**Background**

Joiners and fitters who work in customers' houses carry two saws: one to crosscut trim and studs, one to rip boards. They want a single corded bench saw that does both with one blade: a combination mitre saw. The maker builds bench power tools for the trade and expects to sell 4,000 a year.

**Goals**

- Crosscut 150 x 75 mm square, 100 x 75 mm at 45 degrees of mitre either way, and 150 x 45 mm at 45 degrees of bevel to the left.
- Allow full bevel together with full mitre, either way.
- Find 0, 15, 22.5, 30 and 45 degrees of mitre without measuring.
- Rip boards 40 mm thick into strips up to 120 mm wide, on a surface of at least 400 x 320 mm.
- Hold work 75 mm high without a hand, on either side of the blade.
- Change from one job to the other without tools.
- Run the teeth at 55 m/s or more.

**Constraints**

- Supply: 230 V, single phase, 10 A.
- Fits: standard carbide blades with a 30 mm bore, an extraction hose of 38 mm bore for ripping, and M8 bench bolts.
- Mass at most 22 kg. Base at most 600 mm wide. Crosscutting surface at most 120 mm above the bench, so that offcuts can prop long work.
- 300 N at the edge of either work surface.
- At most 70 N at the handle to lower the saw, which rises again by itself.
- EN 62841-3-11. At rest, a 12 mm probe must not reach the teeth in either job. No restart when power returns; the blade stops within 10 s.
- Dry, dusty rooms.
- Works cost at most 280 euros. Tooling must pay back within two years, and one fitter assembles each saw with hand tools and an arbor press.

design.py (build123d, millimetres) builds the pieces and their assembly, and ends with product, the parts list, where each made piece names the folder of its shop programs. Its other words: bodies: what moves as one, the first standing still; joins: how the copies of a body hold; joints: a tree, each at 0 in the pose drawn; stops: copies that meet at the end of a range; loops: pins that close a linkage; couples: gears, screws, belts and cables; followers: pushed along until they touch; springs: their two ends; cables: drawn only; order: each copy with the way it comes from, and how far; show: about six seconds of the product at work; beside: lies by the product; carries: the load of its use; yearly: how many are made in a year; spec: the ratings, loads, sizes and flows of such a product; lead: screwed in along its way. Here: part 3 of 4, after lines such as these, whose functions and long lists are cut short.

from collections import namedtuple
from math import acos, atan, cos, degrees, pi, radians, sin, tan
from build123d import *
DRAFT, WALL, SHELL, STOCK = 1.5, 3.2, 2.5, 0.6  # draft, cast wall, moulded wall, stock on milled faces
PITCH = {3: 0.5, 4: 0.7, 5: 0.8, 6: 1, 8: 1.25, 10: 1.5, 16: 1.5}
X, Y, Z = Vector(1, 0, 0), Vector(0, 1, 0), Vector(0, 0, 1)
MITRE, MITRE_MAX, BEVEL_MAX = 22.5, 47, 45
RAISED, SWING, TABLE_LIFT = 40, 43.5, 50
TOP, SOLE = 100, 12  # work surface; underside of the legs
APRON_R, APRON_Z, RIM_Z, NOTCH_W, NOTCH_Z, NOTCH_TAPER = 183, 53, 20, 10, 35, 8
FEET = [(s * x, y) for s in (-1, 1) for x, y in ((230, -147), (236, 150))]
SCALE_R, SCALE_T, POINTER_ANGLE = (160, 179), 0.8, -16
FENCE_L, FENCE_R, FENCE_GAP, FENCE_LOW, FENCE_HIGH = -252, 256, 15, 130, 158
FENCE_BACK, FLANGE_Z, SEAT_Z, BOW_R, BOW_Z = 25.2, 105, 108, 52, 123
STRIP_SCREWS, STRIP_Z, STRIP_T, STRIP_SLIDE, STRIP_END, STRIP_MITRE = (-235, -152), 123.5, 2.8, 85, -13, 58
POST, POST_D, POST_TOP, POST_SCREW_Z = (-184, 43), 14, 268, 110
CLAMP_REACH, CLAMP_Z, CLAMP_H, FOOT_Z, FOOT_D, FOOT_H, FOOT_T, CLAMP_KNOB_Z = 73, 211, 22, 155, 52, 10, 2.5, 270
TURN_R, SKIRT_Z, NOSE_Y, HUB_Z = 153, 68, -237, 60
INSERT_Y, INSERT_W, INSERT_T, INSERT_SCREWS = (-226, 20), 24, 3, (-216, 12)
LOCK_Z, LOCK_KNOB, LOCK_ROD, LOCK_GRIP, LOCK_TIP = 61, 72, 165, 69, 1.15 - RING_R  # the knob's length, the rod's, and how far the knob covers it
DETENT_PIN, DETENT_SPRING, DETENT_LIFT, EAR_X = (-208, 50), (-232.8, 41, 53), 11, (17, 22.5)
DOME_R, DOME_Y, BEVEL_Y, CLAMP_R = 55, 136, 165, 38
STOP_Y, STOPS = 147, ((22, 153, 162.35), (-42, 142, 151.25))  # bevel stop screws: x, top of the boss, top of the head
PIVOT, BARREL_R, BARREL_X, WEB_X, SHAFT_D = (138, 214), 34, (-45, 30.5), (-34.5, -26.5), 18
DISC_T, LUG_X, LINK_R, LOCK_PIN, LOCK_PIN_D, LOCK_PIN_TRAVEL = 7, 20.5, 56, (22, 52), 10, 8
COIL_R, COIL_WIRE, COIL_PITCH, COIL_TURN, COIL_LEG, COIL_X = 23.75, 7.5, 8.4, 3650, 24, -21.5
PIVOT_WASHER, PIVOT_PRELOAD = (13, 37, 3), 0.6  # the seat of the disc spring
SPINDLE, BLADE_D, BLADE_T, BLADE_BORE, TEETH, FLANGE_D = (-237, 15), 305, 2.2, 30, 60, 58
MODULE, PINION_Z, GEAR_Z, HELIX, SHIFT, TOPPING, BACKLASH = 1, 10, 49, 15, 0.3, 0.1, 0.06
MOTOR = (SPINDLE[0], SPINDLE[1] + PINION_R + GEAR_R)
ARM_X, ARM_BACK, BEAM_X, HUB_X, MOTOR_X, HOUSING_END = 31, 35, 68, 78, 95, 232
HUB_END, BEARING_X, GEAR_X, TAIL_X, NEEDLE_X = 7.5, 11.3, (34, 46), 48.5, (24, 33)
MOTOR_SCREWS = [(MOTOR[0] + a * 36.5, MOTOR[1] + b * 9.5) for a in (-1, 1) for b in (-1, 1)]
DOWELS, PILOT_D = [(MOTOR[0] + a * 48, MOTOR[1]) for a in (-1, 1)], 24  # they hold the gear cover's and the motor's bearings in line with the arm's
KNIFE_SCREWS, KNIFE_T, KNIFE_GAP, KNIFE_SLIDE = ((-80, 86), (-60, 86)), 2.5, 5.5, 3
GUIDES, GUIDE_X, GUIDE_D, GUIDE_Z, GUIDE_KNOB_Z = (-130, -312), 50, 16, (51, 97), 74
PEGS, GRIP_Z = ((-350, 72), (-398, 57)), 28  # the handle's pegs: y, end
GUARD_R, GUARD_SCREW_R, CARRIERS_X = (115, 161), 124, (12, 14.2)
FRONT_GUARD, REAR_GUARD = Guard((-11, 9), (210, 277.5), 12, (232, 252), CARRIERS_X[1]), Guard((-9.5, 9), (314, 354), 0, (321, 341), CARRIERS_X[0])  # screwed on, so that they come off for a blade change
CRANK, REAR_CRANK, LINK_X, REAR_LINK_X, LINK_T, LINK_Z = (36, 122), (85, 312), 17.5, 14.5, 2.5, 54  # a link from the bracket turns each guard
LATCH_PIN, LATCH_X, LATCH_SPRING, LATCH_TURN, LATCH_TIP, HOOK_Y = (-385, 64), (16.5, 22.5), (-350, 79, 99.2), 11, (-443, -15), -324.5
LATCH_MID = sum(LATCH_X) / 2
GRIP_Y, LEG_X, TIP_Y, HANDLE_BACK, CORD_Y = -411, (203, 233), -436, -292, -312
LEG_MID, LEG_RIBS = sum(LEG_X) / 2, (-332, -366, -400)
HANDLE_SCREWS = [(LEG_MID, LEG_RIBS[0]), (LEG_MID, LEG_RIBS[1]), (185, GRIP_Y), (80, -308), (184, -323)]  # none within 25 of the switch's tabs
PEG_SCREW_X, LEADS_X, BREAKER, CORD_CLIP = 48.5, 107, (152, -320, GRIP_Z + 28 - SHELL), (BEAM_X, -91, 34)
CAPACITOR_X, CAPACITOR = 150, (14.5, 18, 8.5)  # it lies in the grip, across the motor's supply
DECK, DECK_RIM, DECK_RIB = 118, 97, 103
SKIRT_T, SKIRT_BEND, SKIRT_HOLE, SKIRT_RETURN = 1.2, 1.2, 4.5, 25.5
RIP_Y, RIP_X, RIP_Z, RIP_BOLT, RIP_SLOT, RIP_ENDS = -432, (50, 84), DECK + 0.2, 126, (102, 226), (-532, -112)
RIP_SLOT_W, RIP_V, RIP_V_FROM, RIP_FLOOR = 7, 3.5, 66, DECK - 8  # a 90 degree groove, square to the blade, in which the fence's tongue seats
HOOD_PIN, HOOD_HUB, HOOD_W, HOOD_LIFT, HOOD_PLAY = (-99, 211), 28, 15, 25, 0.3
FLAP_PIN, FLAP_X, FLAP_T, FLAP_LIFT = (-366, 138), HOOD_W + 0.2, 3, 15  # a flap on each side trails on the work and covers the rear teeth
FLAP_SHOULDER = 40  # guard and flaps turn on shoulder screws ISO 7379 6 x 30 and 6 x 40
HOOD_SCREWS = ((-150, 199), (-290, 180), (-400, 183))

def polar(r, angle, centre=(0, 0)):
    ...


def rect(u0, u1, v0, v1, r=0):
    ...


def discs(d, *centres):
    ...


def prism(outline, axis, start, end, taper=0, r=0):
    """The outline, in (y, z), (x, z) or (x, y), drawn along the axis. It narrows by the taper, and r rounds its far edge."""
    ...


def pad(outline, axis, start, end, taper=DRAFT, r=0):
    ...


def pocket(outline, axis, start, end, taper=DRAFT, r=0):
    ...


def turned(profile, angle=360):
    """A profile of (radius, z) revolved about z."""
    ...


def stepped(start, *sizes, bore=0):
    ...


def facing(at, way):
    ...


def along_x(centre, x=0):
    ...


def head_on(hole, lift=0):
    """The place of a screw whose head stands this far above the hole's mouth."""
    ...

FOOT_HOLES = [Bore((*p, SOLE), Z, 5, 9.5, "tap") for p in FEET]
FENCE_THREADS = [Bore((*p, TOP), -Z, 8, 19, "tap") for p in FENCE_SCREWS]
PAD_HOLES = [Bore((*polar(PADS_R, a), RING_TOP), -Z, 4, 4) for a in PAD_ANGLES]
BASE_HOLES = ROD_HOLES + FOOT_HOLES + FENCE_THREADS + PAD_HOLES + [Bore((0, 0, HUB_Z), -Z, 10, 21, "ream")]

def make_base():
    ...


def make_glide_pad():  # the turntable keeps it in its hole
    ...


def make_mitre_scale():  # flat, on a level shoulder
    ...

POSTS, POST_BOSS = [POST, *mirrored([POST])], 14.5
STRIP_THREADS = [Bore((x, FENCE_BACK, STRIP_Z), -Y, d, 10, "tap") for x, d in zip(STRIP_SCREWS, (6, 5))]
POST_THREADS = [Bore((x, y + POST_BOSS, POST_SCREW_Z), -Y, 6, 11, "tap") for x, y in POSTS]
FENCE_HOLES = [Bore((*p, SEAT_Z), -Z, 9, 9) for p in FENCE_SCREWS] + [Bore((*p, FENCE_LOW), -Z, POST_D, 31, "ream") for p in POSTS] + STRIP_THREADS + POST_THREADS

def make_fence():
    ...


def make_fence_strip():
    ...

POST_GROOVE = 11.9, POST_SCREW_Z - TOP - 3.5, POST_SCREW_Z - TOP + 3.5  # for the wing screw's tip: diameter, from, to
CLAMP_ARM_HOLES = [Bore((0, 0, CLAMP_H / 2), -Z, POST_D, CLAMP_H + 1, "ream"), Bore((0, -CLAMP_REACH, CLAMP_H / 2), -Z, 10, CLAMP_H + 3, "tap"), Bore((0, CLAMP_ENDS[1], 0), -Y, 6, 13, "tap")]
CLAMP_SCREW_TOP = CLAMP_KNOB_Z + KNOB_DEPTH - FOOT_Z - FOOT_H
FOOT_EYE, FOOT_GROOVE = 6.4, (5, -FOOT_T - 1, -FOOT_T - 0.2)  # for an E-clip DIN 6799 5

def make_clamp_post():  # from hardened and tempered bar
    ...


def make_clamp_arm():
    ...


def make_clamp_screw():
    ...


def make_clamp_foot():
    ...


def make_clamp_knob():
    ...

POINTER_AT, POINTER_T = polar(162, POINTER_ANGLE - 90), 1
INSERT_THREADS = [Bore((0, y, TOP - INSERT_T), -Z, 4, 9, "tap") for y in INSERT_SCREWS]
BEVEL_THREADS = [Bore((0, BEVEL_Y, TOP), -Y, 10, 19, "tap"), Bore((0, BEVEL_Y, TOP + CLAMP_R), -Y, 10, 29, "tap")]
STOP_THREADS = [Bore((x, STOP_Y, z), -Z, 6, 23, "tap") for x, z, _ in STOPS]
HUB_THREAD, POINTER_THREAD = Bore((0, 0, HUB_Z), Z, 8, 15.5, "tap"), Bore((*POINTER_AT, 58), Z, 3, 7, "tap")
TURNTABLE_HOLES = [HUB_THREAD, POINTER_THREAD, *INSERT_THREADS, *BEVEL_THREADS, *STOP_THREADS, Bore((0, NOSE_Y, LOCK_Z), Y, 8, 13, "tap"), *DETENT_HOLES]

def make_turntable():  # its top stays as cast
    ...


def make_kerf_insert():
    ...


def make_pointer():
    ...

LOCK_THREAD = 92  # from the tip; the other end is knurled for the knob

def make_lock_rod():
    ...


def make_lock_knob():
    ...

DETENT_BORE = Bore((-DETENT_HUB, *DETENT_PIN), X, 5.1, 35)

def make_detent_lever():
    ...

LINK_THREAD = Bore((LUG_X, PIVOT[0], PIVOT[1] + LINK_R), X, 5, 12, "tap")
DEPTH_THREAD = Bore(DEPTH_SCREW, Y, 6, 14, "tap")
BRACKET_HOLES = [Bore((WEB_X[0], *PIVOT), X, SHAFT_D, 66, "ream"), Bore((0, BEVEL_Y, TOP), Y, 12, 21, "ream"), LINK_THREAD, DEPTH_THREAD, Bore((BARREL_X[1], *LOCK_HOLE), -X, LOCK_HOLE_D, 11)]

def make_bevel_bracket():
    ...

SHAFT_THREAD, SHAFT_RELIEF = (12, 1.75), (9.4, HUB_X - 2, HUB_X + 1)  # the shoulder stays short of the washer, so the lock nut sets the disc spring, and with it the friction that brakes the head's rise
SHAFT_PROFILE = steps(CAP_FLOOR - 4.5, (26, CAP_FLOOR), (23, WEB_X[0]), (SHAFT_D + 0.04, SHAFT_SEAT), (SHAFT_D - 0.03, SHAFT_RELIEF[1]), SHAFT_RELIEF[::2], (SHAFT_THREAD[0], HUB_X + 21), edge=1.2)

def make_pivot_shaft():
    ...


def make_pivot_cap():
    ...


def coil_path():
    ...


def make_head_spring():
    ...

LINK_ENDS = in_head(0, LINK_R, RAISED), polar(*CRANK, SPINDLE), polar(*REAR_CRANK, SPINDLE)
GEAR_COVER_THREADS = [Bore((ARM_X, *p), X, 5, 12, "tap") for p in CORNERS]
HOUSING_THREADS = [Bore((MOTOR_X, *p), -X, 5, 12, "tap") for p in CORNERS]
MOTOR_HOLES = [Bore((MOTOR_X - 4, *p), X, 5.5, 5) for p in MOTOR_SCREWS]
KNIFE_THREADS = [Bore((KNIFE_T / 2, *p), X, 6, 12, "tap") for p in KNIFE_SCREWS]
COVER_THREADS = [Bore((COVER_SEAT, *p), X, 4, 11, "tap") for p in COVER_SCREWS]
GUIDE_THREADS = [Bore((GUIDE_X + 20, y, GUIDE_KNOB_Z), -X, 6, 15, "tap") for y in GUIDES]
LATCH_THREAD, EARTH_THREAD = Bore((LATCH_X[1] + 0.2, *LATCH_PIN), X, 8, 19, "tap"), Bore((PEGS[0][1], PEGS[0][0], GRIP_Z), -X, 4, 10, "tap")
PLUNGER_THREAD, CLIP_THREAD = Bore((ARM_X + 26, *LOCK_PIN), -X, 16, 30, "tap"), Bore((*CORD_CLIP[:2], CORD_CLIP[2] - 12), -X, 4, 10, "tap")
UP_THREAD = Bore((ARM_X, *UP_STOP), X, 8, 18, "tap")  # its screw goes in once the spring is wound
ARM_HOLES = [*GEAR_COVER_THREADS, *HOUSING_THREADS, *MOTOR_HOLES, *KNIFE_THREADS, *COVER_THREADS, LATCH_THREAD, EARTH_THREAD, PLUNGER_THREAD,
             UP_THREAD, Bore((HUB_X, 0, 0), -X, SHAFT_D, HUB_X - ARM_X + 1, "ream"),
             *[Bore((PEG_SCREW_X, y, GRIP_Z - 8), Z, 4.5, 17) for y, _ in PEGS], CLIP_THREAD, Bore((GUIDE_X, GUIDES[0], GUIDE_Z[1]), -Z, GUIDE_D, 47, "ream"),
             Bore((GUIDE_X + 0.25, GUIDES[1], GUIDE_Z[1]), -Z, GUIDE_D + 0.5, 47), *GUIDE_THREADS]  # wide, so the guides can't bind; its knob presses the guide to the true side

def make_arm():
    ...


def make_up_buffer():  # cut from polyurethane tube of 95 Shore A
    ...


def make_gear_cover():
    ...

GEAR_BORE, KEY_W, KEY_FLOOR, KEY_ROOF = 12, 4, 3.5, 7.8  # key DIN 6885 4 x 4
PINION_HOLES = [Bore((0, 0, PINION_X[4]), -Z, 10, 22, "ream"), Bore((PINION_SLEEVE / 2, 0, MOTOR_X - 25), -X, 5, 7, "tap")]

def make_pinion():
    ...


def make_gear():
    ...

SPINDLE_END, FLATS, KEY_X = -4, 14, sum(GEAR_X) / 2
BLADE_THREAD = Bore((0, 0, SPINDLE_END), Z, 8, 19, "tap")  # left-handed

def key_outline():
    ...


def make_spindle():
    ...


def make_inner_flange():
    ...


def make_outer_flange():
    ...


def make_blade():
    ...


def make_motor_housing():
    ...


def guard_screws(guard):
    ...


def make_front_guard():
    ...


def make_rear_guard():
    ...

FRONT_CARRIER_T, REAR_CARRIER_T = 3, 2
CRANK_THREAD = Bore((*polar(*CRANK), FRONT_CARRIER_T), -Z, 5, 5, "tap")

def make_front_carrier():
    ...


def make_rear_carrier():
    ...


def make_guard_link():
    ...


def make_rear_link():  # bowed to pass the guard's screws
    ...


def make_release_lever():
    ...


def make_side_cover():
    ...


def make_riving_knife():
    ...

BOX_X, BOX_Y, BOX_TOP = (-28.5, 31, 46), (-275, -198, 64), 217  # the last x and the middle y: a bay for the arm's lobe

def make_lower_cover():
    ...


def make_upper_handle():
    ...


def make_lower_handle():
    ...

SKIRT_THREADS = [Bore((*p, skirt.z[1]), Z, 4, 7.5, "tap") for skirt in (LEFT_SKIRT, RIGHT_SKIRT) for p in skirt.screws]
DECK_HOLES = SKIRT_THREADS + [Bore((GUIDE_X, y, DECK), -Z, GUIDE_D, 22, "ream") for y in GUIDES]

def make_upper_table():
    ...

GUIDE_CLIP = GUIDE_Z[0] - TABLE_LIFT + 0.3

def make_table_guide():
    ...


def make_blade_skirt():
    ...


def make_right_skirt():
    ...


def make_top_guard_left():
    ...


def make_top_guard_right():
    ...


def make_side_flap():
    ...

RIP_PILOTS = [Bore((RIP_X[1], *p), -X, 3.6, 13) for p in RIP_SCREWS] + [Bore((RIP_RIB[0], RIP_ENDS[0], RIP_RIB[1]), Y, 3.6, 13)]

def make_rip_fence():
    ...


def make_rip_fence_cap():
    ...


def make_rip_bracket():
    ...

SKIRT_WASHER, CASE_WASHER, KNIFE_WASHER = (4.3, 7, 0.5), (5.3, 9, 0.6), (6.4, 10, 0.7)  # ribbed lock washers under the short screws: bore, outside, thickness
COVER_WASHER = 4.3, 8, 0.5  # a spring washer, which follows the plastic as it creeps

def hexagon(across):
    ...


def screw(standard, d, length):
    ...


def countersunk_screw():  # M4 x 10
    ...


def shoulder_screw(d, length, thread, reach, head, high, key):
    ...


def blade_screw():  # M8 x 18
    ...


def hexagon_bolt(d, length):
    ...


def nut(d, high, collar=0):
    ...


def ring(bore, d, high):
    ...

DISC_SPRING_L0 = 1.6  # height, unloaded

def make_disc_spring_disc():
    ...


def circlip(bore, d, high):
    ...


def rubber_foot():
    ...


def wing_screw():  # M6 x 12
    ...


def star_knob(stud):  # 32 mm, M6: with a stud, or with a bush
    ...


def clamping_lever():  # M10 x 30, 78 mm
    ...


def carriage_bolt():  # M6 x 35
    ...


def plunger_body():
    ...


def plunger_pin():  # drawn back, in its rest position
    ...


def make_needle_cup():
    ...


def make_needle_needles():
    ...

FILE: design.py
def motor_stator():
    with BuildPart() as p:
        pad(discs(95) & rect(-41, 41, -50, 50), "z", -28, -68, 0)
        pad(discs(80) - rect(-50, 50, -15, 15), "z", -9, -87, 0)  # field coils
        pad(rect(-41, 41, -14, 14), "z", 0, -111, 0)  # bridges
        pad(rect(-5.5, 5.5, -45.5, 45.5), "z", -92, -111, 0)  # brush holders
        pocket(discs(52), "z", -8, -105, 0)
        pad(discs(PILOT_D - 0.02), "z", 0, 3, 0)  # spigot
        pocket(discs(10.2), "z", 3, -115, 0)
        pocket(discs(5, *[(a - MOTOR[0], b - MOTOR[1]) for a, b in MOTOR_SCREWS]), "z", 0, -10, 0)
    return p.part

def motor_rotor():
    with BuildPart() as p:
        add(stepped(-131, (20, -120), (80, -118.5), (10, -104), (32, -89), (10, -80), (44, -68), (51, -28), (44, -16), (10, 32)))
        for a in range(0, 360, 40):  # fan
            pad(Rot(Z=a) * rect(6, 39, -0.75, 0.75), "z", -120, -129, 0)
        pocket(rect(4, 6, -5, 5), "z", 18, 32, 0)
    return p.part


def switch_body():  # its buttons face +z; the panel lies under z = 0
    with BuildPart() as p:
        pad(rect(-14, 14, -25, 25, 2), "z", 0, 13, 4)
        pad(rect(-11, 11, -18.8, 18.8), "z", 0, -30, 0)
        pad(rect(-11.6, 11.6, -20.2, 20.2), "z", -3.2, -5, 0)  # catches behind the panel
        for x, y in SWITCH_TABS:
            pad(rect(x - 3.15, x + 3.15, y - 0.4, y + 0.4), "z", -30, -38, 0)
        for y in (-10.5, 10.5):
            pocket(rect(-9.2, 9.2, y - 9.2, y + 9.2), "z", 13, 4, 0)
    return p.part


SWITCH_TABS = [(x, y) for y in (12, -12) for x in (-5, 5)] + [(0, 0)]  # the last is the brake contact's


def button(high):
    return prism(rect(-9, 9, -9, 9, 1), "z", 7, 13 + high, 0, 0.8)


def breaker():  # its neck faces +z; the panel lies on z = 0
    with BuildPart() as p:
        pad(rect(-14.5, 14.5, -7.25, 7.25), "z", 0, -30, 0)
        add(stepped(0, (12, 11), (6, 15)))
        for x in BREAKER_TABS:
            pad(rect(x - 0.4, x + 0.4, -3.15, 3.15), "z", -30, -38, 0)
    return p.part


BREAKER_TABS = (8, -8)


def cord_clip():  # the cord runs along y; the screw stands at x = 12
    with BuildPart() as p:
        pad(discs(10.4, (0, 5.2)) + rect(0, 17, 0, 2.4) - discs(8, (0, 5.2)), "y", -5, 5, 0)
        pocket(discs(4.4, (12, 0)), "z", 0, 3, 0)
    return p.part


def cord_bush():
    return stepped(-10.8, (15, -2.9), (13.9, 0), (17, 7.2), bore=8)


def mains_plug():
    return turned([(0, 0), (18.4, 0), (18.4, 17.5), (19.75, 17.5), (19.75, 22), (9, 38), (5.5, 62), (0, 62)]) + prism(discs(4.8, (-9.5, 0), (9.5, 0)), "z", 0, -19)


def ring_terminal():
    return prism(discs(8) + rect(0, 9, -2, 2) - discs(4.3), "z", 0, 0.8)


def coil(d, wire, length):
    return ring(d - 2 * wire, d, length)


DETENT_COIL, LATCH_COIL = (8, 0.9, DETENT_SPRING[2] - DETENT_SPRING[1]), (7.4, 0.8, LATCH_SPRING[2] - LATCH_SPRING[1])  # outside, wire, fitted length


def make_detent_spring():
    return coil(*DETENT_COIL)


def make_release_spring():
    return coil(*LATCH_COIL)


# ---- Assembly
WORLD, TURN = Location(), Rot(Z=MITRE)
HEAD = TURN * Pos(0, *PIVOT) * Rot(X=-RAISED)
AXLE = HEAD * along_x(SPINDLE)
ARBOR = AXLE * Rot(Z=90 % (360 / GEAR_Z))
ENGINE = HEAD * Plane((MOTOR_X, *MOTOR), x_dir=Y, z_dir=-X).location
SWITCH = HEAD * Plane((LEG_MID, TIP_Y, GRIP_Z), x_dir=X, z_dir=-Y).location
CLAMP = Pos(POST[0], POST[1] - CLAMP_REACH)
SPRING = TURN * along_x(PIVOT, COIL_X)
EARTH = HEAD * Plane(EARTH_THREAD.at, x_dir=Y, z_dir=X).location
PLUG = Plane((150, 345, 19.75), x_dir=Y, z_dir=-X).location

ASIDE = Pos(215, 96, -BOX_X[0] / cos(radians(1)) - TOP * sin(radians(1))) * Rot(Z=-90) * Rot(Y=-89)  # the lower cover lies on its side behind the saw
HOOD_PIVOT, FLAP_PIVOT = HEAD * facing((HOOD_W, *HOOD_PIN), -X), HEAD * along_x(FLAP_PIN, -FLAP_SHOULDER / 2)  # the flap pin's nut is on the left, clear of the rip fence
GUARD_SEATS = [(guard, p) for guard in (FRONT_GUARD, REAR_GUARD) for p in guard_screws(guard)]

if __name__ == "__main__":
    link_screw, m5x12, m4x10 = shoulder_screw(7, 3.1, 5, 7, 11, 2.7, 0), screw("ISO4762", 5, 12), screw("ISO7045", 4, 10)
    m4x8 = screw("ISO7380", 4, 8)
    assembly = Compound(children=[
        WORLD * make_base(),  # Base-1
        *[Pos(*p, SOLE) * rubber_foot() for p in FEET],  # Foot
        *[head_on(h, 3.4) * screw("ISO7045", 5, 10) for h in FOOT_HOLES],  # Foot screw
        *[head_on(h) * make_glide_pad() for h in PAD_HOLES],  # Glide pad
        Pos(Z=APRON_Z) * make_mitre_scale(),  # Mitre scale-1
        WORLD * make_fence(),  # Fence-1
        *[head_on(h, SEAT_Z - TOP) * screw("ISO4762", 8, 20) for h in FENCE_THREADS],  # Fence screw
        WORLD * make_fence_strip(),  # Fence strip-1
        head_on(STRIP_THREADS[1]) * link_screw,  # Shoulder screw-1
        head_on(STRIP_THREADS[0], STRIP_T) * Rot(Z=60) * wing_screw(),  # Wing screw-1
        head_on(POST_THREADS[0], POST_GROOVE[0] / 2 + 12 - POST_BOSS) * Rot(Z=60) * wing_screw(),  # Wing screw-2
        Pos(*POST, TOP) * make_clamp_post(),  # Clamp post-1
        Pos(*POST, CLAMP_Z + CLAMP_H / 2) * make_clamp_arm(),  # Clamp arm-1
        Pos(*POST, CLAMP_Z + CLAMP_H / 2) * head_on(CLAMP_ARM_HOLES[2], 1.95) * Rot(Z=20) * wing_screw(),  # Wing screw-3
        CLAMP * Pos(Z=FOOT_Z + FOOT_H) * make_clamp_screw(),  # Clamp screw-1
        CLAMP * Pos(Z=CLAMP_KNOB_Z) * Rot(Z=-15) * make_clamp_knob(),  # Clamp knob-1
        CLAMP * Pos(Z=FOOT_Z) * make_clamp_foot(),  # Clamp foot-1
        CLAMP * Pos(Z=FOOT_Z + FOOT_H + FOOT_GROOVE[1] + 0.05) * Rot(Z=90) * prism(discs(11) - discs(5) - rect(0, 6, -2.05, 2.05), "z", 0, 0.7),  # Foot clip-1
        TURN * make_turntable(),  # Turntable-1
        TURN * head_on(HUB_THREAD) * shoulder_screw(9.98, 20, 8, 13, 16, 7, 5),  # Centre screw-1
        TURN * make_kerf_insert(),  # Kerf insert-1
        *[TURN * head_on(h, INSERT_T - 0.22) * countersunk_screw() for h in INSERT_THREADS],  # Insert screw
        TURN * Pos(*POINTER_AT, POINTER_THREAD.at[2] - POINTER_T) * Rot(Z=POINTER_ANGLE) * make_pointer(),  # Pointer-1
        TURN * head_on(POINTER_THREAD, POINTER_T) * screw("ISO7045", 3, 6),  # Pointer screw-1
        TURN * facing((0, LOCK_TIP, LOCK_Z), Y) * make_lock_rod(),  # Lock rod-1
        TURN * facing((0, LOCK_TIP - LOCK_ROD + LOCK_GRIP, LOCK_Z), -Y) * make_lock_knob(),  # Lock knob-1
        TURN * make_detent_lever(),  # Detent lever-1
        TURN * Pos(0, *DETENT_SPRING[:2]) * make_detent_spring(),  # Detent spring-1
        TURN * head_on(DETENT_BORE, 0.02) * screw("ISO4762", 5, 50),  # Detent pin-1
        TURN * facing((EAR_X[1] - 0.2, *DETENT_PIN), X) * nut(5, 4.7, 1.5),  # Detent nut-1
        *[TURN * Pos(x, STOP_Y, z - 4) * Rot(Z=30) * hexagon_bolt(6, 16) for x, _, z in STOPS],  # Stop screw
        *[TURN * head_on(h) * nut(6, 3) for h in [*STOP_THREADS, DEPTH_THREAD]],  # Lock nut
        TURN * head_on(DEPTH_THREAD, 10) * hexagon_bolt(6, 20),  # Depth screw-1
        TURN * make_bevel_bracket(),  # Bevel bracket-1
        TURN * head_on(BEVEL_THREADS[0]) * shoulder_screw(11.97, 20, 10, 16, 18, 8, 6),  # Bevel screw-1
        TURN * head_on(BEVEL_THREADS[1], DISC_T) * ring(10.5, 20, 2),  # Bevel washer-1
        TURN * Plane((0, BEVEL_Y + DISC_T + 2, TOP + CLAMP_R), x_dir=X, z_dir=Y).location * clamping_lever(),  # Bevel lever-1
        TURN * along_x(PIVOT) * make_pivot_shaft(),  # Pivot shaft-1
        TURN * along_x(PIVOT) * make_pivot_cap(),  # Pivot cap-1
        TURN * along_x(PIVOT, BARREL_X[1]) * ring(SHAFT_D + 0.1, 25, 0.5),  # Pivot shim-1
        TURN * along_x(PIVOT, HUB_X) * ring(*PIVOT_WASHER),  # Pivot washer-1
        TURN * along_x(PIVOT, HUB_X + PIVOT_WASHER[2]) * make_disc_spring_disc(),  # Disc spring-1
        TURN * along_x(PIVOT, HUB_X + PIVOT_WASHER[2] + DISC_SPRING_L0 - PIVOT_PRELOAD) * nut(12, 10.8, 3.6),  # Pivot nut-1
        SPRING * make_head_spring(),  # Head spring-1
        TURN * head_on(LINK_THREAD) * shoulder_screw(7, 6.15, 5, 7, 11, 2.7, 0),  # Link pin-1
        HEAD * make_arm(),  # Arm-1
        HEAD * head_on(UP_THREAD) * screw("ISO4762", 8, 16),  # Up stop-1
        HEAD * head_on(UP_THREAD) * make_up_buffer(),  # Up buffer-1
        *[HEAD * along_x(p, ARM_X - 3.5) * stepped(0, (4, 12)) for p in DOWELS],  # Dowel
        HEAD * head_on(PLUNGER_THREAD) * plunger_body(),  # Plunger body-1
        HEAD * head_on(PLUNGER_THREAD) * plunger_pin(),  # Plunger pin-1
        ENGINE * motor_stator(),  # Motor stator-1
        ENGINE * motor_rotor(),  # Motor rotor-1
        *[HEAD * head_on(h) * m5x12 for h in MOTOR_HOLES],  # Motor screw
        HEAD * along_x(MOTOR) * make_pinion(),  # Pinion-1
        HEAD * along_x(MOTOR) * head_on(PINION_HOLES[1]) * (stepped(-6, (5, 0)) - prism(hexagon(2.5), "z", 0, -2)),  # Pinion screw-1
        HEAD * make_motor_housing(),  # Motor housing-1
        *[HEAD * head_on(h, 3.5) * ring(*CASE_WASHER) for h in HOUSING_THREADS + GEAR_COVER_THREADS],  # Case washer
        *[HEAD * head_on(h, 3.5 + CASE_WASHER[2]) * m5x12 for h in HOUSING_THREADS + GEAR_COVER_THREADS],  # Case screw
        HEAD * make_gear_cover(),  # Gear cover-1
        AXLE * Pos(Z=BEARING_X) * ring(24.6, 40, 12),  # Main bearing outer-1
        AXLE * Pos(Z=BEARING_X) * ring(17, 24.4, 12),  # Main bearing inner-1
        AXLE * Pos(Z=BEARING_X - 1.8) * circlip(34.6, 42.5, 1.75),  # Bearing clip-1
        HEAD * along_x(MOTOR, NEEDLE_X[0]) * make_needle_cup(),  # Needle cup-1
        HEAD * along_x(MOTOR, NEEDLE_X[0]) * make_needle_needles(),  # Needle cage-1
        AXLE * Pos(Z=TAIL_X) * ring(12.7, 22, 7),  # Tail bearing outer-1
        AXLE * Pos(Z=TAIL_X) * ring(8, 12.5, 7),  # Tail bearing inner-1
        ARBOR * make_spindle(),  # Spindle-1
        ARBOR * prism(key_outline(), "x", KEY_FLOOR, KEY_FLOOR + KEY_W),  # Key-1
        ARBOR * make_gear(),  # Gear-1
        ARBOR * Pos(Z=GEAR_X[1] + 0.05) * circlip(11.5, 15, 1),  # Gear clip-1
        ARBOR * make_inner_flange(),  # Inner flange-1
        ARBOR * make_blade(),  # Blade-1
        ARBOR * make_outer_flange(),  # Outer flange-1
        ARBOR * facing((0, 0, -6.5), -Z) * blade_screw(),  # Blade screw-1
        AXLE * make_front_guard(),  # Front guard-1
        AXLE * Pos(Z=CARRIERS_X[1]) * make_front_carrier(),  # Front carrier-1
        AXLE * Pos(Z=CARRIERS_X[1]) * head_on(CRANK_THREAD) * link_screw,  # Shoulder screw-2
        AXLE * facing((*polar(*CRANK), CARRIERS_X[1]), -Z) * nut(5, 2.5),  # Front crank nut-1
        AXLE * make_rear_guard(),  # Rear guard-1
        AXLE * Pos(Z=CARRIERS_X[0]) * make_rear_carrier(),  # Rear carrier-1
        *[AXLE * Pos(*p, guard.seat) * stepped(-4, (5, 0), bore=4) for guard, p in GUARD_SEATS],  # Guard insert
        *[AXLE * Pos(*p, guard.seat + (FRONT_CARRIER_T if guard is FRONT_GUARD else REAR_CARRIER_T)) * m4x8 for guard, p in GUARD_SEATS],  # Guard screw
        AXLE * Pos(*polar(*REAR_CRANK), CARRIERS_X[0] + REAR_CARRIER_T) * link_screw,  # Shoulder screw-3
        AXLE * facing((*polar(*REAR_CRANK), CARRIERS_X[0]), -Z) * nut(5, 4.7),  # Rear crank nut-1
        AXLE * Pos(Z=CARRIERS_X[0] - 2.15) * circlip(47, 57, 2),  # Carrier clip-1
        HEAD * along_x((0, 0), LINK_X) * make_guard_link(),  # Guard link-1
        HEAD * along_x((0, 0), REAR_LINK_X) * make_rear_link(),  # Rear link-1
        HEAD * make_release_lever(),  # Release lever-1
        HEAD * head_on(LATCH_THREAD) * shoulder_screw(10, 4.15, 8, 11, 16, 3.8, 0),  # Release screw-1
        HEAD * Pos(LATCH_MID, *LATCH_SPRING[:2]) * make_release_spring(),  # Release spring-1
        HEAD * along_x((0, 0), -KNIFE_T / 2) * make_riving_knife(),  # Riving knife-1
        *[HEAD * head_on(h, KNIFE_T) * ring(*KNIFE_WASHER) for h in KNIFE_THREADS],  # Knife washer
        *[HEAD * head_on(h, KNIFE_T + KNIFE_WASHER[2]) * screw("ISO4762", 6, 12) for h in KNIFE_THREADS],  # Knife screw
        HEAD * make_side_cover(),  # Side cover-1
        *[HEAD * head_on(h, SHELL) * ring(*COVER_WASHER) for h in COVER_THREADS],  # Cover washer
        *[HEAD * head_on(h, SHELL + COVER_WASHER[2]) * m4x10 for h in COVER_THREADS],  # Cover screw
        EARTH * ring(4.3, 8, 0.5),  # Earth washer-1
        EARTH * Pos(Z=0.5) * ring_terminal(),  # Earth terminal-1
        EARTH * Pos(Z=1.3) * screw("ISO7045", 4, 8),  # Earth screw-1
        HEAD * Plane(CORD_CLIP, x_dir=-Z, z_dir=X).location * cord_clip(),  # Cord clip-1
        HEAD * head_on(CLIP_THREAD, 2.4) * m4x10,  # Clip screw-1
        HEAD * make_lower_handle(),  # Lower handle-1
        HEAD * make_upper_handle(),  # Upper handle-1
        *[HEAD * facing((*p, GRIP_Z - 3), -Z) * screw("TAPPING", 4.2, 13) for p in HANDLE_SCREWS],  # Handle screw
        *[HEAD * facing((PEG_SCREW_X, y, GRIP_Z - 11), -Z) * screw("TAPPING", 4.2, 32) for y, _ in PEGS],  # Peg screw
        SWITCH * switch_body(),  # Switch-1
        SWITCH * Pos(Y=10.5) * button(1.5),  # Start button-1
        SWITCH * Pos(Y=-10.5) * button(10),  # Stop button-1
        HEAD * Pos(CAPACITOR_X, GRIP_Y, GRIP_Z) * Box(*CAPACITOR),  # Capacitor-1
        HEAD * Pos(BREAKER) * breaker(),  # Breaker-1
        HEAD * Pos(BREAKER) * Pos(Z=SHELL) * prism(hexagon(15) - discs(12), "z", 0, 2.5),  # Breaker nut-1
        HEAD * facing((LEG_X[1] + 1, CORD_Y, GRIP_Z), X) * cord_bush(),  # Cord bush-1
        HEAD * facing((LEADS_X, HANDLE_BACK, GRIP_Z), Y) * cord_bush(),  # Cord bush-2
        PLUG * mains_plug(),  # Mains plug-1
        HEAD * make_upper_table(),  # Upper table-1
        *[HEAD * Pos(GUIDE_X, y) * make_table_guide() for y in GUIDES],  # Table guide
        *[HEAD * Pos(GUIDE_X, y, GUIDE_CLIP - 1.05) * circlip(15.2, 19.6, 1) for y in GUIDES],  # Guide clip
        *[HEAD * head_on(h, GUIDE_D / 2 - 4.03) * star_knob(16) for h in GUIDE_THREADS],  # Guide knob
        HEAD * make_blade_skirt(),  # Blade skirt-1
        HEAD * make_right_skirt(),  # Right skirt-1
        *[HEAD * head_on(h, SKIRT_T) * ring(*SKIRT_WASHER) for h in SKIRT_THREADS],  # Skirt washer
        *[HEAD * head_on(h, SKIRT_T + SKIRT_WASHER[2]) * m4x8 for h in SKIRT_THREADS],  # Skirt screw
        HEAD * make_top_guard_left(),  # Top guard left-1
        HEAD * make_top_guard_right(),  # Top guard right-1
        *[HEAD * facing((SHELL, *p), X) * screw("TAPPING", 3.5, 13) for p in HOOD_SCREWS],  # Top guard screw
        HOOD_PIVOT * shoulder_screw(6, 2 * HOOD_W, 5, 9.5, 10, 4.5, 3),  # Top guard pin-1
        *[HEAD * along_x((0, 0), x) * make_side_flap() for x in (-FLAP_X - FLAP_T, FLAP_X)],  # Side flap
        FLAP_PIVOT * shoulder_screw(6, FLAP_SHOULDER, 5, 9.5, 10, 4.5, 3),  # Flap pin-1
        *[FLAP_PIVOT * Pos(Z=z) * ring(6.4, 12, 1.6) for z in (0, FLAP_SHOULDER - 1.6)],  # Flap washer
        *[pivot * Rot(X=180) * ring(5.3, 10, 1) for pivot in (HOOD_PIVOT, FLAP_PIVOT)],  # Top guard washer
        *[pivot * Rot(X=180) * Pos(Z=1) * nut(5, 4.7, 1.5) for pivot in (HOOD_PIVOT, FLAP_PIVOT)],  # Top guard nut
        ASIDE * make_lower_cover(),  # Lower cover-1

        HEAD * make_rip_fence(),  # Rip fence-1
        HEAD * make_rip_fence_cap(),  # Rip fence cap-1
        HEAD * make_rip_bracket(),  # Rip bracket-1
        *[HEAD * head_on(h, lift) * screw("TAPPING", 4.2, 13) for h, lift in zip(RIP_PILOTS, (3.7, 3.7, SHELL))],  # Rip screw
        HEAD * facing((RIP_BOLT, RIP_Y, RIP_FLOOR), -Z) * carriage_bolt(),  # Rip bolt-1
        HEAD * Pos(RIP_BOLT, RIP_Y, RIP_Z + 14) * star_knob(0),  # Rip knob-1
    ])


def at(frame, *point):
    return [round(v, 3) for v in (frame * Pos(*point)).position]


def way(frame, direction):
    return [round(v, 6) for v in (frame * Pos(direction)).position - frame.position]


def copies(*names):
    """Copies by name: "Arm" is Arm-1, ("Foot", 4) all four feet, and "Wing screw-2" itself."""
    return [c for n in names for c in ([f"{n[0]}-{k + 1}" for k in range(n[1])] if isinstance(n, tuple) else [n if n[-1].isdigit() or n[0] == "@" else n + "-1"])]


def put(frame, direction, travel, *names):
    return {"put": copies(*names), "from": way(frame, direction), "travel": travel}


def led(frame, name, *moves):
    return {"put": copies(name), "path": [way(frame, v) for v in moves]}


def group(name, first, *steps):
    return {"group": name, "steps": [{"put": copies(*first)}, *steps]}


def joint(name, kind, on, frame, point, axis, limits=None, **more):
    return {"name": name, "type": kind, "on": on, "moves": name, "at": at(frame, *point), "axis": way(frame, axis), **({"range": limits} if limits else {}), **more}


def thread(d, start, end, male=True, pitch=None):
    return {"male": male, "d": d, "pitch": pitch or PITCH[d], "from": list(start), "to": list(end)}


def made(name, material, finish, holes=(), **more):
    threads = [thread(h.d, h.at, Vector(h.at) + h.along * h.depth, False) for h in holes if h.kind == "tap"] + more.pop("threads", [])
    return {name: {"folder": name.lower().replace(" ", "_"), "material": material, "finish": finish, **({"threads": threads} if threads else {}), **more}}


def unit(name, material, finish, grams, *threads, **more):
    return {"bought": name, "material": material, "finish": finish, "grams": grams, **({"threads": list(threads)} if threads else {}), **more}


def stud(d, length):
    return thread(d, (0, 0, 0), (0, 0, -length))


def lead(finish, *points, d=2.6):
    return {"d": d, "finish": finish, "through": [["head", at(HEAD, *p), way(HEAD, v)] for p, v in points]}


CAST, NYLON, BLACK, STEEL, S355 = "aluminium A380", "PA6-GF30", "black plastic", "free-cutting steel 11SMnPb30", "structural steel S355"
MOTOR_NAME = "brushed series motor 230 V 2000 W, 20600 rpm, at least 17000 rpm at full load and at most 22000 rpm unloaded, open frame with fan, brake winding, earth tab and thermal cut-out, 24 mm spigot, 10 mm shaft with flat"
PLUNGER_NAME = "sprung locking plunger M16x1.5, 10 mm pin, stays drawn back"
NEEDLE_NAME = "closed needle bearing BK0509, 5 x 9 x 9"
SWITCH_NAME = "no-volt release switch 230 V 16 A, two-pole, with brake contact and start and stop buttons"
TABS = [(LEG_MID + x, TIP_Y + 38, GRIP_Z + y) for x, y in SWITCH_TABS]
FUSED = [(BREAKER[0] + x, BREAKER[1], BREAKER[2] - 36) for x in BREAKER_TABS]
BLADE_PATH = X * (SPINDLE_END - 1.7), Vector(0, 19, -146), Vector(0, *polar(300, 180 + RAISED))  # off the spindle, down, and forward over the turntable
INLET, STUD = (LEG_X[1] - 9, CORD_Y, GRIP_Z), (PEGS[0][1] + 1.3, PEGS[0][0] + 8, GRIP_Z)


def along_leg(side, z, direction):
    """A lead's way past the screws in the handle's leg."""
    return [((LEG_MID + side * 9.5, y, GRIP_Z + z), direction) for y in sorted(LEG_RIBS[:2], reverse=direction == -Y)]


def into_motor(dx, dz, angle):
    """A lead's way through the bush to the stator."""
    return [((LEADS_X + dx, y, GRIP_Z + dz), Y) for y in (HANDLE_BACK - 11, HANDLE_BACK + 7)] + [((LEADS_X + dx, *polar(38, angle, MOTOR)), Y)]


product = {
    "name": "Combination mitre saw with upper table",
    "yearly": 4000,
    "pieces": {
        **made("Base", CAST, "black paint", BASE_HOLES), **made("Fence", CAST, "aluminium", FENCE_HOLES), **made("Turntable", CAST, "aluminium", TURNTABLE_HOLES),
        **made("Bevel bracket", CAST, "aluminium", BRACKET_HOLES), **made("Arm", CAST, "black paint", ARM_HOLES), **made("Gear cover", CAST, "aluminium"),
        **made("Upper table", CAST, "aluminium", DECK_HOLES), **made("Clamp arm", S355, "blackened steel", CLAMP_ARM_HOLES),
        **made("Fence strip", "aluminium 6063-T6", "aluminium"), **made("Rip fence", "aluminium 6063-T6", "aluminium"), **made("Mitre scale", "aluminium 5052-H32", "aluminium"),
        **made("Side cover", "ABS", "#eab623 plastic"), **made("Release lever", "zinc", "#e0362c paint"), **made("Glide pad", "acetal (POM)", BLACK),
        **made("Kerf insert", "ABS", BLACK), **made("Pivot cap", "ABS", BLACK), **made("Rip fence cap", "ABS", BLACK),
        **made("Front guard", "PC-ABS", BLACK), **made("Rear guard", "PC-ABS", BLACK), **made("Top guard left", "PC-ABS", BLACK), **made("Top guard right", "PC-ABS", BLACK),
        **made("Side flap", "PC-ABS", BLACK), **made("Lower cover", "PC-ABS", BLACK),
        **made("Motor housing", NYLON + " V0", BLACK), **made("Upper handle", NYLON + " V0", BLACK), **made("Lower handle", NYLON + " V0", BLACK),
        **made("Clamp knob", NYLON, BLACK), **made("Lock knob", NYLON, BLACK), **made("Detent lever", NYLON, BLACK), **made("Rip bracket", NYLON, BLACK),
        **made("Clamp post", "alloy steel 42CrMo4", "blackened steel"), **made("Table guide", STEEL, "zinc steel"), **made("Inner flange", "steel C45", "blackened steel"), **made("Outer flange", "steel C45", "blackened steel"),
        **made("Lock rod", STEEL, "zinc steel", threads=[thread(8, (0, 0, 0), (0, 0, -LOCK_THREAD))]),
        **made("Clamp screw", STEEL, "zinc steel", threads=[thread(10, (0, 0, 0), (0, 0, CLAMP_SCREW_TOP))]),
        **made("Pivot shaft", "steel C45", "blackened steel", threads=[thread(SHAFT_THREAD[0], (0, 0, SHAFT_RELIEF[2]), (0, 0, SHAFT_PROFILE[-1][1]), pitch=SHAFT_THREAD[1])]),
        **made("Spindle", "alloy steel 42CrMo4", "steel", [BLADE_THREAD]), **made("Gear", "case-hardening steel 16MnCr5", "steel"), **made("Pinion", "case-hardening steel 16MnCr5", "steel", PINION_HOLES),
        **made("Clamp foot", S355, "zinc steel"), **made("Pointer", "steel DC01", "zinc steel"), **made("Blade skirt", "steel DC01", "black paint"), **made("Right skirt", "steel DC01", "black paint"), **made("Guard link", S355, "blackened steel"), **made("Rear link", S355, "blackened steel"),
        **made("Front carrier", S355, "blackened steel", [CRANK_THREAD]), **made("Rear carrier", S355, "blackened steel"), **made("Riving knife", "spring steel", "blackened steel"),
        **made("Head spring", "spring steel", "blackened steel"), **made("Detent spring", "spring steel", "steel"), **made("Release spring", "spring steel", "steel"), **made("Up buffer", "TPU", "black rubber"),
        **{name: {"bought": standard} for name, standard in {
            "Foot screw": "ISO7045 M5x10", "Fence screw": "ISO4762 M8x20", "Foot clip": "DIN6799 5", "Pointer screw": "ISO7045 M3x6", "Detent nut": "ISO7040 M5", "Front crank nut": "ISO4035 M5", "Rear crank nut": "ISO4032 M5",
            "Bevel washer": "ISO7089 M10", "Pivot nut": "ISO7040 M12", "Motor screw": "ISO4762 M5x12", "Case screw": "ISO4762 M5x12", "Pinion screw": "ISO4026 M5x6",
            "Main bearing outer": "BEARING 6203 2RS", "Main bearing inner": "BEARING 6203 2RS", "Tail bearing outer": "BEARING 608 2RS", "Tail bearing inner": "BEARING 608 2RS", "Guard insert": "INSERT M4x4", "Dowel": "ISO2338 4x12",
            "Earth screw": "ISO7045 M4x8", "Clip screw": "ISO7045 M4x10", "Up stop": "ISO4762 M8x16", "Top guard screw": "TAPPING 3.5x13", "Top guard nut": "ISO7040 M5", "Top guard washer": "ISO7089 M5", "Flap washer": "ISO7089 M6", "Rip screw": "TAPPING 4.2x13"}.items()},
        **{name: {"bought": standard, "finish": "blackened steel"} for name, standard in {
            "Insert screw": "ISO10642 M4x10", "Detent pin": "ISO4762 M5x50", "Stop screw": "ISO4017 M6x16", "Depth screw": "ISO4017 M6x20", "Lock nut": "ISO4035 M6", "Knife screw": "ISO4762 M6x12",
            "Cover screw": "ISO7045 M4x10", "Handle screw": "TAPPING 4.2x13", "Peg screw": "TAPPING 4.2x32", "Skirt screw": "ISO7380 M4x8", "Guard screw": "ISO7380 M4x8"}.items()},
        "Foot": unit("rubber foot 25 x 12, screw hole M5, 14 kg", "rubber", "black rubber", 6),
        "Wing screw": unit("wing screw M6 x 12, DIN 316", "steel", "blackened steel", 13.5, stud(6, 12)),
        "Shoulder screw": unit("slotted shoulder screw DIN 923 M5 x 3", "steel", "blackened steel", 4, stud(5, 7)),
        "Release screw": unit("slotted shoulder screw DIN 923 M8 x 4", "steel", "blackened steel", 12, stud(8, 11)),
        "Link pin": unit("slotted shoulder screw DIN 923 M5 x 6", "steel", "blackened steel", 5, stud(5, 7)),
        "Centre screw": unit("shoulder screw 10 x 20, M8, ISO 7379, 12.9", "alloy steel 12.9", "blackened steel", 27, stud(8, 13)),
        "Bevel screw": unit("shoulder screw 12 x 20, M10, ISO 7379, 12.9", "alloy steel 12.9", "blackened steel", 40, stud(10, 16)),
        "Top guard pin": unit("shoulder screw 6 x 30, M5, ISO 7379, 12.9", "alloy steel 12.9", "blackened steel", 10.4, stud(5, 9.5)),
        "Flap pin": unit("shoulder screw 6 x 40, M5, ISO 7379, 12.9", "alloy steel 12.9", "blackened steel", 12.6, stud(5, 9.5)),
        "Bevel lever": unit("adjustable clamping lever M10 x 30, lever 78 mm, zinc", "zinc die casting", "black paint", 144, stud(10, 30)),
        "Guide knob": unit("star knob 32, M6x16 stud, DIN 6336", "pa6, glass-filled", BLACK, 16, stud(6, 16)),
        "Rip knob": unit("star knob 32, M6 threaded bush, DIN 6336", "pa6, glass-filled", BLACK, 11, thread(6, (0, 0, 0), (0, 0, 15), False)),
        "Rip bolt": unit("carriage bolt DIN 603 M6 x 35", "steel", "zinc steel", 10, thread(6, (0, 0, -17), (0, 0, -35))),
        "Plunger body": unit(PLUNGER_NAME, "steel", "zinc steel", 38, stud(16, 26)), "Plunger pin": unit(PLUNGER_NAME, "steel", "black", 38),
        "Motor stator": unit(MOTOR_NAME, "silicon steel", "grey steel", 1536, *[thread(5, (a - MOTOR[0], b - MOTOR[1], 0), (a - MOTOR[0], b - MOTOR[1], -10), False) for a, b in MOTOR_SCREWS]),
        "Motor rotor": unit(MOTOR_NAME, "steel", "steel", 1114),
        "Blade": unit("carbide-tipped circular saw blade 305 x 3 x 30, 60 teeth, 4500 rpm", "hardened steel", "steel", 1150),
        "Blade screw": unit("flange screw M8 x 18 with hexagon recess, left-hand thread", "steel", "blackened steel", 18, stud(8, 18)),  # this thread and the spindle's are left-handed
        "Needle cup": unit(NEEDLE_NAME, "case-hardened sheet steel", "steel", 1.16), "Needle cage": unit(NEEDLE_NAME, "bearing steel 100Cr6 needles in a steel cage", "steel", 0.95),
        "Pivot shim": unit("shim ring 18 x 25 x 0.5, steel, DIN 988", "steel", "steel", 0.9),
        "Pivot washer": unit("large washer ISO 7093-1, 13 x 37 x 3, 300 HV", "steel", "zinc steel", 22),
        "Disc spring": unit("disc spring DIN 2093 C, 25 x 12.2 x 0.7, 600 N", "spring steel 51CrV4", "blackened steel", 2.05, flexible=True),  # greased, like the pivot
        "Key": unit("round-ended key 4 x 4 x 10, DIN 6885", "steel C45", "steel", 1.2),
        **{name: unit(size, "spring steel", "blackened steel", grams, flexible=True) for name, size, grams in (
            ("Bearing clip", "internal circlip DIN 472 40 x 1.75", 5), ("Gear clip", "external circlip DIN 471 12 x 1", 0.5), ("Carrier clip", "external circlip DIN 471 50 x 2", 10), ("Guide clip", "external circlip DIN 471 16 x 1", 0.7))},
        "Switch": unit(SWITCH_NAME, "pa6", BLACK, 45), "Start button": unit(SWITCH_NAME, "pa6", "#3fae7a plastic", 2), "Stop button": unit(SWITCH_NAME, "pa6", "#e0404a plastic", 3),
        "Cord bush": unit("cord grip bushing for an 8 mm cord and a 14 mm hole", "pa6", BLACK, 2),
        "Mains plug": unit("earthed 16 A mains plug, moulded on 2 m of rubber cord 3 x 1.5 mm2", "pvc", BLACK, 264),
        "Breaker": unit("push-to-reset thermal circuit breaker 250 V 10 A, neck M12 x 1", "pa6", BLACK, 15, thread(12, (0, 0, 0), (0, 0, 11), pitch=1)),
        "Breaker nut": unit("panel nut M12 x 1", "brass", "nickel", 1.6, thread(12, (0, 0, 0), (0, 0, 2.5), False, 1)),
        "Cord clip": unit("nylon P-clip 8 mm, 10 wide, M4, black", "pa6", BLACK, 0.75, flexible=True),
        "Earth washer": unit("serrated lock washer DIN 6798 A 4.3", "spring steel", "zinc steel", 0.1),  # bites through the paint
        **{name: unit("ribbed lock washer {} x {} x {}".format(*size), "spring steel", "blackened steel", grams) for name, size, grams in (
            ("Skirt washer", SKIRT_WASHER, 0.1), ("Case washer", CASE_WASHER, 0.2), ("Knife washer", KNIFE_WASHER, 0.25))},
        "Cover washer": unit("curved spring washer DIN 137 A 4.3 x 8 x 0.5", "spring steel", "blackened steel", 0.15),
        "Capacitor": unit("suppression capacitor X2 0.22 uF 275 V AC, 18 x 14.5 x 8.5, with two insulated leads", "pbt", "grey plastic", 4),
        "Earth terminal": unit("ring terminal 4 mm2, M4, for the cord's and the motor's earth cores", "copper", "tin", 0.4),
    },
    "bodies": {
        "frame": copies("Base"),
        "strip": copies("Fence strip"),
        "post screw": copies("Wing screw-2"),
        "clamp": copies("Clamp post"),
        "clamp arm": copies("Clamp arm", "Wing screw-3"),
        "clamp screw": copies("Clamp screw", "Clamp knob", "Clamp foot", "Foot clip"),
        "mitre": copies("Turntable", "Centre screw", "Kerf insert", ("Insert screw", 2), "Pointer", "Pointer screw", "Detent spring", "Detent pin", "Detent nut", ("Stop screw", 2), ("Lock nut", 2), "Bevel screw", "Bevel washer", "Bevel lever"),
        "mitre lock": copies("Lock rod", "Lock knob"),
        "detent": copies("Detent lever"),
        "bevel": copies("Bevel bracket", "Pivot shaft", "Pivot cap", "Pivot shim", "Pivot washer", "Disc spring", "Pivot nut", "Head spring", "Depth screw", "Lock nut-3", "Link pin"),
        "head": copies("Arm", "Up stop", "Up buffer", ("Dowel", 2), "Plunger body", "Motor stator", ("Motor screw", 4), "Motor housing", ("Case washer", 8), ("Case screw", 8), "Gear cover", "Needle cup", "Main bearing outer", "Tail bearing outer", "Bearing clip", "Carrier clip", "Release screw", "Release spring", "Riving knife", ("Knife washer", 2), ("Knife screw", 2),
                       "Side cover", ("Cover washer", 3), ("Cover screw", 3), "Capacitor", "Earth washer", "Earth terminal", "Earth screw", "Cord clip", "Clip screw", "Breaker", "Breaker nut", "Lower handle", "Upper handle", ("Handle screw", len(HANDLE_SCREWS)), ("Peg screw", 2), "Switch", ("Cord bush", 2), ("Guide knob", 2)),
        "lock pin": copies("Plunger pin"),
        "start": copies("Start button"),
        "stop": copies("Stop button"),
        "motor": copies("Motor rotor", "Pinion", "Pinion screw", "Needle cage"),
        "blade": copies("Spindle", "Key", "Gear", "Gear clip", "Main bearing inner", "Tail bearing inner", "Inner flange", "Blade", "Outer flange", "Blade screw"),
        "front guard": copies("Front guard", "Front carrier", ("Guard insert", 2), ("Guard screw", 2), "Shoulder screw-2", "Front crank nut"),
        "rear guard": copies("Rear guard", "Rear carrier", "Guard insert-3", "Guard insert-4", "Guard screw-3", "Guard screw-4", "Shoulder screw-3", "Rear crank nut"),
        "link": copies("Guard link"),
        "rear link": copies("Rear link"),
        "release": copies("Release lever"),
        "table": copies("Upper table", ("Table guide", 2), ("Guide clip", 2), "Blade skirt", "Right skirt", ("Skirt washer", 8), ("Skirt screw", 8)),
        "top guard": copies("Top guard left", "Top guard right", ("Top guard screw", 3), "Top guard pin", "Flap pin", ("Flap washer", 2), ("Top guard washer", 2), ("Top guard nut", 2)),
        "left flap": copies("Side flap-1"),
        "right flap": copies("Side flap-2"),
        "rip fence": copies("Rip fence", "Rip fence cap", "Rip bracket", ("Rip screw", 3), "Rip bolt", "Rip knob"),
    },
    "joins": [  # thread locker holds the motor, pinion, centre and bevel screws and the slotted shoulder screws; the gears run in grease; neither is listed
        *[[c, "Upper table-1", "press"] for c in copies(("Table guide", 2))],
        *[[c, "Arm-1", "press"] for c in copies(("Dowel", 2))],
        *[[c, "Front guard-1" if k < 2 else "Rear guard-1", "press"] for k, c in enumerate(copies(("Guard insert", 4)))],
        *[[*copies(a, b), how] for a, b, how in (
            ("Mitre scale", "Base", "glue"), ("Clamp knob", "Clamp screw", "overmould"), ("Lock knob", "Lock rod", "overmould"), ("Pivot shaft", "Bevel bracket", "press"), ("Up buffer", "Up stop", "press"),
            ("Main bearing outer", "Gear cover", "press"), ("Needle cup", "Gear cover", "press"), ("Main bearing inner", "Spindle", "press"), ("Tail bearing inner", "Spindle", "press"), ("Gear", "Spindle", "press"))],
    ],
    "joints": [
        joint("strip", "slide", "frame", WORLD, (STRIP_SCREWS[0], FENCE_BACK, STRIP_Z), -X, [0, STRIP_SLIDE - 0.2], holds_by=copies("Wing screw", "Fence strip")),
        joint("post screw", "screw", "frame", WORLD, POST_THREADS[0].at, Y, [0, 720], pitch=PITCH[6]),
        joint("clamp", "slide", "frame", WORLD, (*POST, TOP), Z, [0, FENCE_LOW - TOP + 2], after={"post screw": 720}, loose=True),  # the post also turns, and fits the right socket too
        joint("clamp arm", "slide", "clamp", WORLD, (*POST, CLAMP_Z), Z, [FENCE_HIGH - CLAMP_Z, POST_TOP - CLAMP_Z], comes_out=True, holds_by=copies("Wing screw-3", "Clamp post")),  # it also swings about the post
        joint("clamp screw", "screw", "clamp arm", CLAMP, (0, 0, CLAMP_Z), Z, [-240 * (CLAMP_KNOB_Z - CLAMP_Z - CLAMP_H), 240 * (CLAMP_Z - FOOT_Z - FOOT_H - 1)], pitch=PITCH[10]),  # the foot swivels on it
        joint("mitre", "hinge", "frame", WORLD, (0, 0, TOP), Z, [-MITRE_MAX - MITRE, MITRE_MAX - MITRE], after={"mitre lock": -360, "detent": DETENT_LIFT}, holds_by=copies("Lock rod", "Base")),
        joint("mitre lock", "screw", "mitre", TURN, (0, NOSE_Y, LOCK_Z), Y, [-720, 0], pitch=PITCH[8]),
        joint("detent", "hinge", "mitre", TURN, (0, *DETENT_PIN), -X, [0, DETENT_LIFT]),
        joint("bevel", "hinge", "mitre", TURN, (0, BEVEL_Y, TOP), -Y, [0, BEVEL_MAX], after={"table": TABLE_LIFT - 0.3, "strip": STRIP_SLIDE - 0.2}, holds_by=copies("Bevel washer", "Bevel bracket")),  # mitre work is done with the upper table right up; at full bevel the mitre is free to the left, but only to 15 degrees right
        joint("head", "hinge", "bevel", HEAD, (ARM_X, 0, 0), X, [0, SWING], after={"release": LATCH_TURN}),  # it clears work 175 x 85; 120 x 85 at 45 degrees of mitre each way; 175 x 55 at full bevel
        joint("lock pin", "slide", "head", HEAD, PLUNGER_THREAD.at, -X, [0, LOCK_PIN_TRAVEL], after={"release": LATCH_TURN, "head": RAISED}),  # for table work; the lower cover is first stood on the turntable, and the head comes down into it
        joint("start", "slide", "head", SWITCH, (0, 10.5, 13), -Z, [0, 3]),
        joint("stop", "slide", "head", SWITCH, (0, -10.5, 13), -Z, [0, 3]),
        joint("motor", "hinge", "head", HEAD, (MOTOR_X, *MOTOR), X),
        joint("blade", "hinge", "head", AXLE, (0, 0, BEARING_X + 6), Z),
        joint("front guard", "hinge", "head", AXLE, (0, 0, CARRIERS_X[1]), -Z),

        joint("link", "hinge", "bevel", HEAD, (LINK_X, *LINK_ENDS[0]), X),

        joint("rear guard", "hinge", "head", AXLE, (0, 0, CARRIERS_X[0]), Z),
        joint("rear link", "hinge", "bevel", HEAD, (REAR_LINK_X, *LINK_ENDS[0]), X),
        joint("release", "hinge", "head", HEAD, (LATCH_MID, *LATCH_PIN), X, [0, LATCH_TURN]),
        joint("table", "slide", "head", HEAD, (GUIDE_X, GUIDES[0], GUIDE_Z[1]), Z, [0, TABLE_LIFT - 0.3], holds_by=copies("Guide knob", "Table guide")),
        joint("top guard", "hinge", "head", HEAD, (0, *HOOD_PIN), -X, [0, HOOD_LIFT]),
        *[joint(name, "hinge", "top guard", HEAD, (x, *FLAP_PIN), X, [0, FLAP_LIFT]) for name, x in (("left flap", -FLAP_X), ("right flap", FLAP_X))],
        joint("rip fence", "slide", "table", HEAD, (RIP_BOLT, RIP_Y, DECK), X, [RIP_SLOT[0] + 1.8 - RIP_BOLT, RIP_SLOT[1] - 1.8 - RIP_BOLT], holds_by=copies("Rip bracket", "Upper table")),  # the bolt's slot lets it stand 28 to 148 mm from the blade, and it does not swivel
    ],
    "stops": [
        {"joint": "mitre", "at": MITRE_MAX - MITRE, "between": copies("Turntable", "Base")}, {"joint": "mitre", "at": -MITRE_MAX - MITRE, "between": copies("Turntable", "Base")},
        {"joint": "bevel", "at": 0, "between": copies("Bevel bracket", "Stop screw-1")}, {"joint": "bevel", "at": BEVEL_MAX, "between": copies("Bevel bracket", "Stop screw-2")},
        {"joint": "head", "at": 0, "between": copies("Up buffer", "Bevel bracket")}, {"joint": "head", "at": SWING, "between": copies("Arm", "Depth screw")},
        {"joint": "table", "at": 0, "between": copies("Upper table", "Arm")}, {"joint": "table", "at": TABLE_LIFT - 0.3, "between": copies("Guide clip", "Arm")},
        {"joint": "release", "at": LATCH_TURN, "between": copies("Release lever", "Arm")}, {"joint": "clamp arm", "at": FENCE_HIGH - CLAMP_Z, "between": copies("Clamp arm", "Fence strip")},
    ],
    "loops": [{"between": ["link", "front guard"], "at": at(HEAD, LINK_X, *LINK_ENDS[1]), "axis": way(HEAD, X)},
              {"between": ["rear link", "rear guard"], "at": at(HEAD, REAR_LINK_X, *LINK_ENDS[2]), "axis": way(HEAD, X)}],
    "couples": [{"follows": "blade", "drive": "motor", "ratio": -PINION_Z / GEAR_Z, "between": copies("Gear", "Pinion")}],
    "followers": [{"joint": "top guard", "between": copies("Top guard left", "Upper table"), "toward": -1},
                  *[{"joint": name, "between": copies(flap, "Upper table"), "toward": -1} for name, flap in (("left flap", "Side flap-1"), ("right flap", "Side flap-2"))]],
    "springs": [
        {"copy": "Head spring-1", "from": ["bevel", at(SPRING, *(coil_path()[0] @ 0))], "to": ["head", at(SPRING, *(coil_path()[2] @ 1))]},
        {"copy": "Detent spring-1", "from": ["detent", at(TURN, 0, *DETENT_SPRING[:2])], "to": ["mitre", at(TURN, 0, DETENT_SPRING[0], DETENT_SPRING[2])]},
        {"copy": "Release spring-1", "from": ["release", at(HEAD, LATCH_MID, *LATCH_SPRING[:2])], "to": ["head", at(HEAD, LATCH_MID, LATCH_SPRING[0], LATCH_SPRING[2])]},
    ],
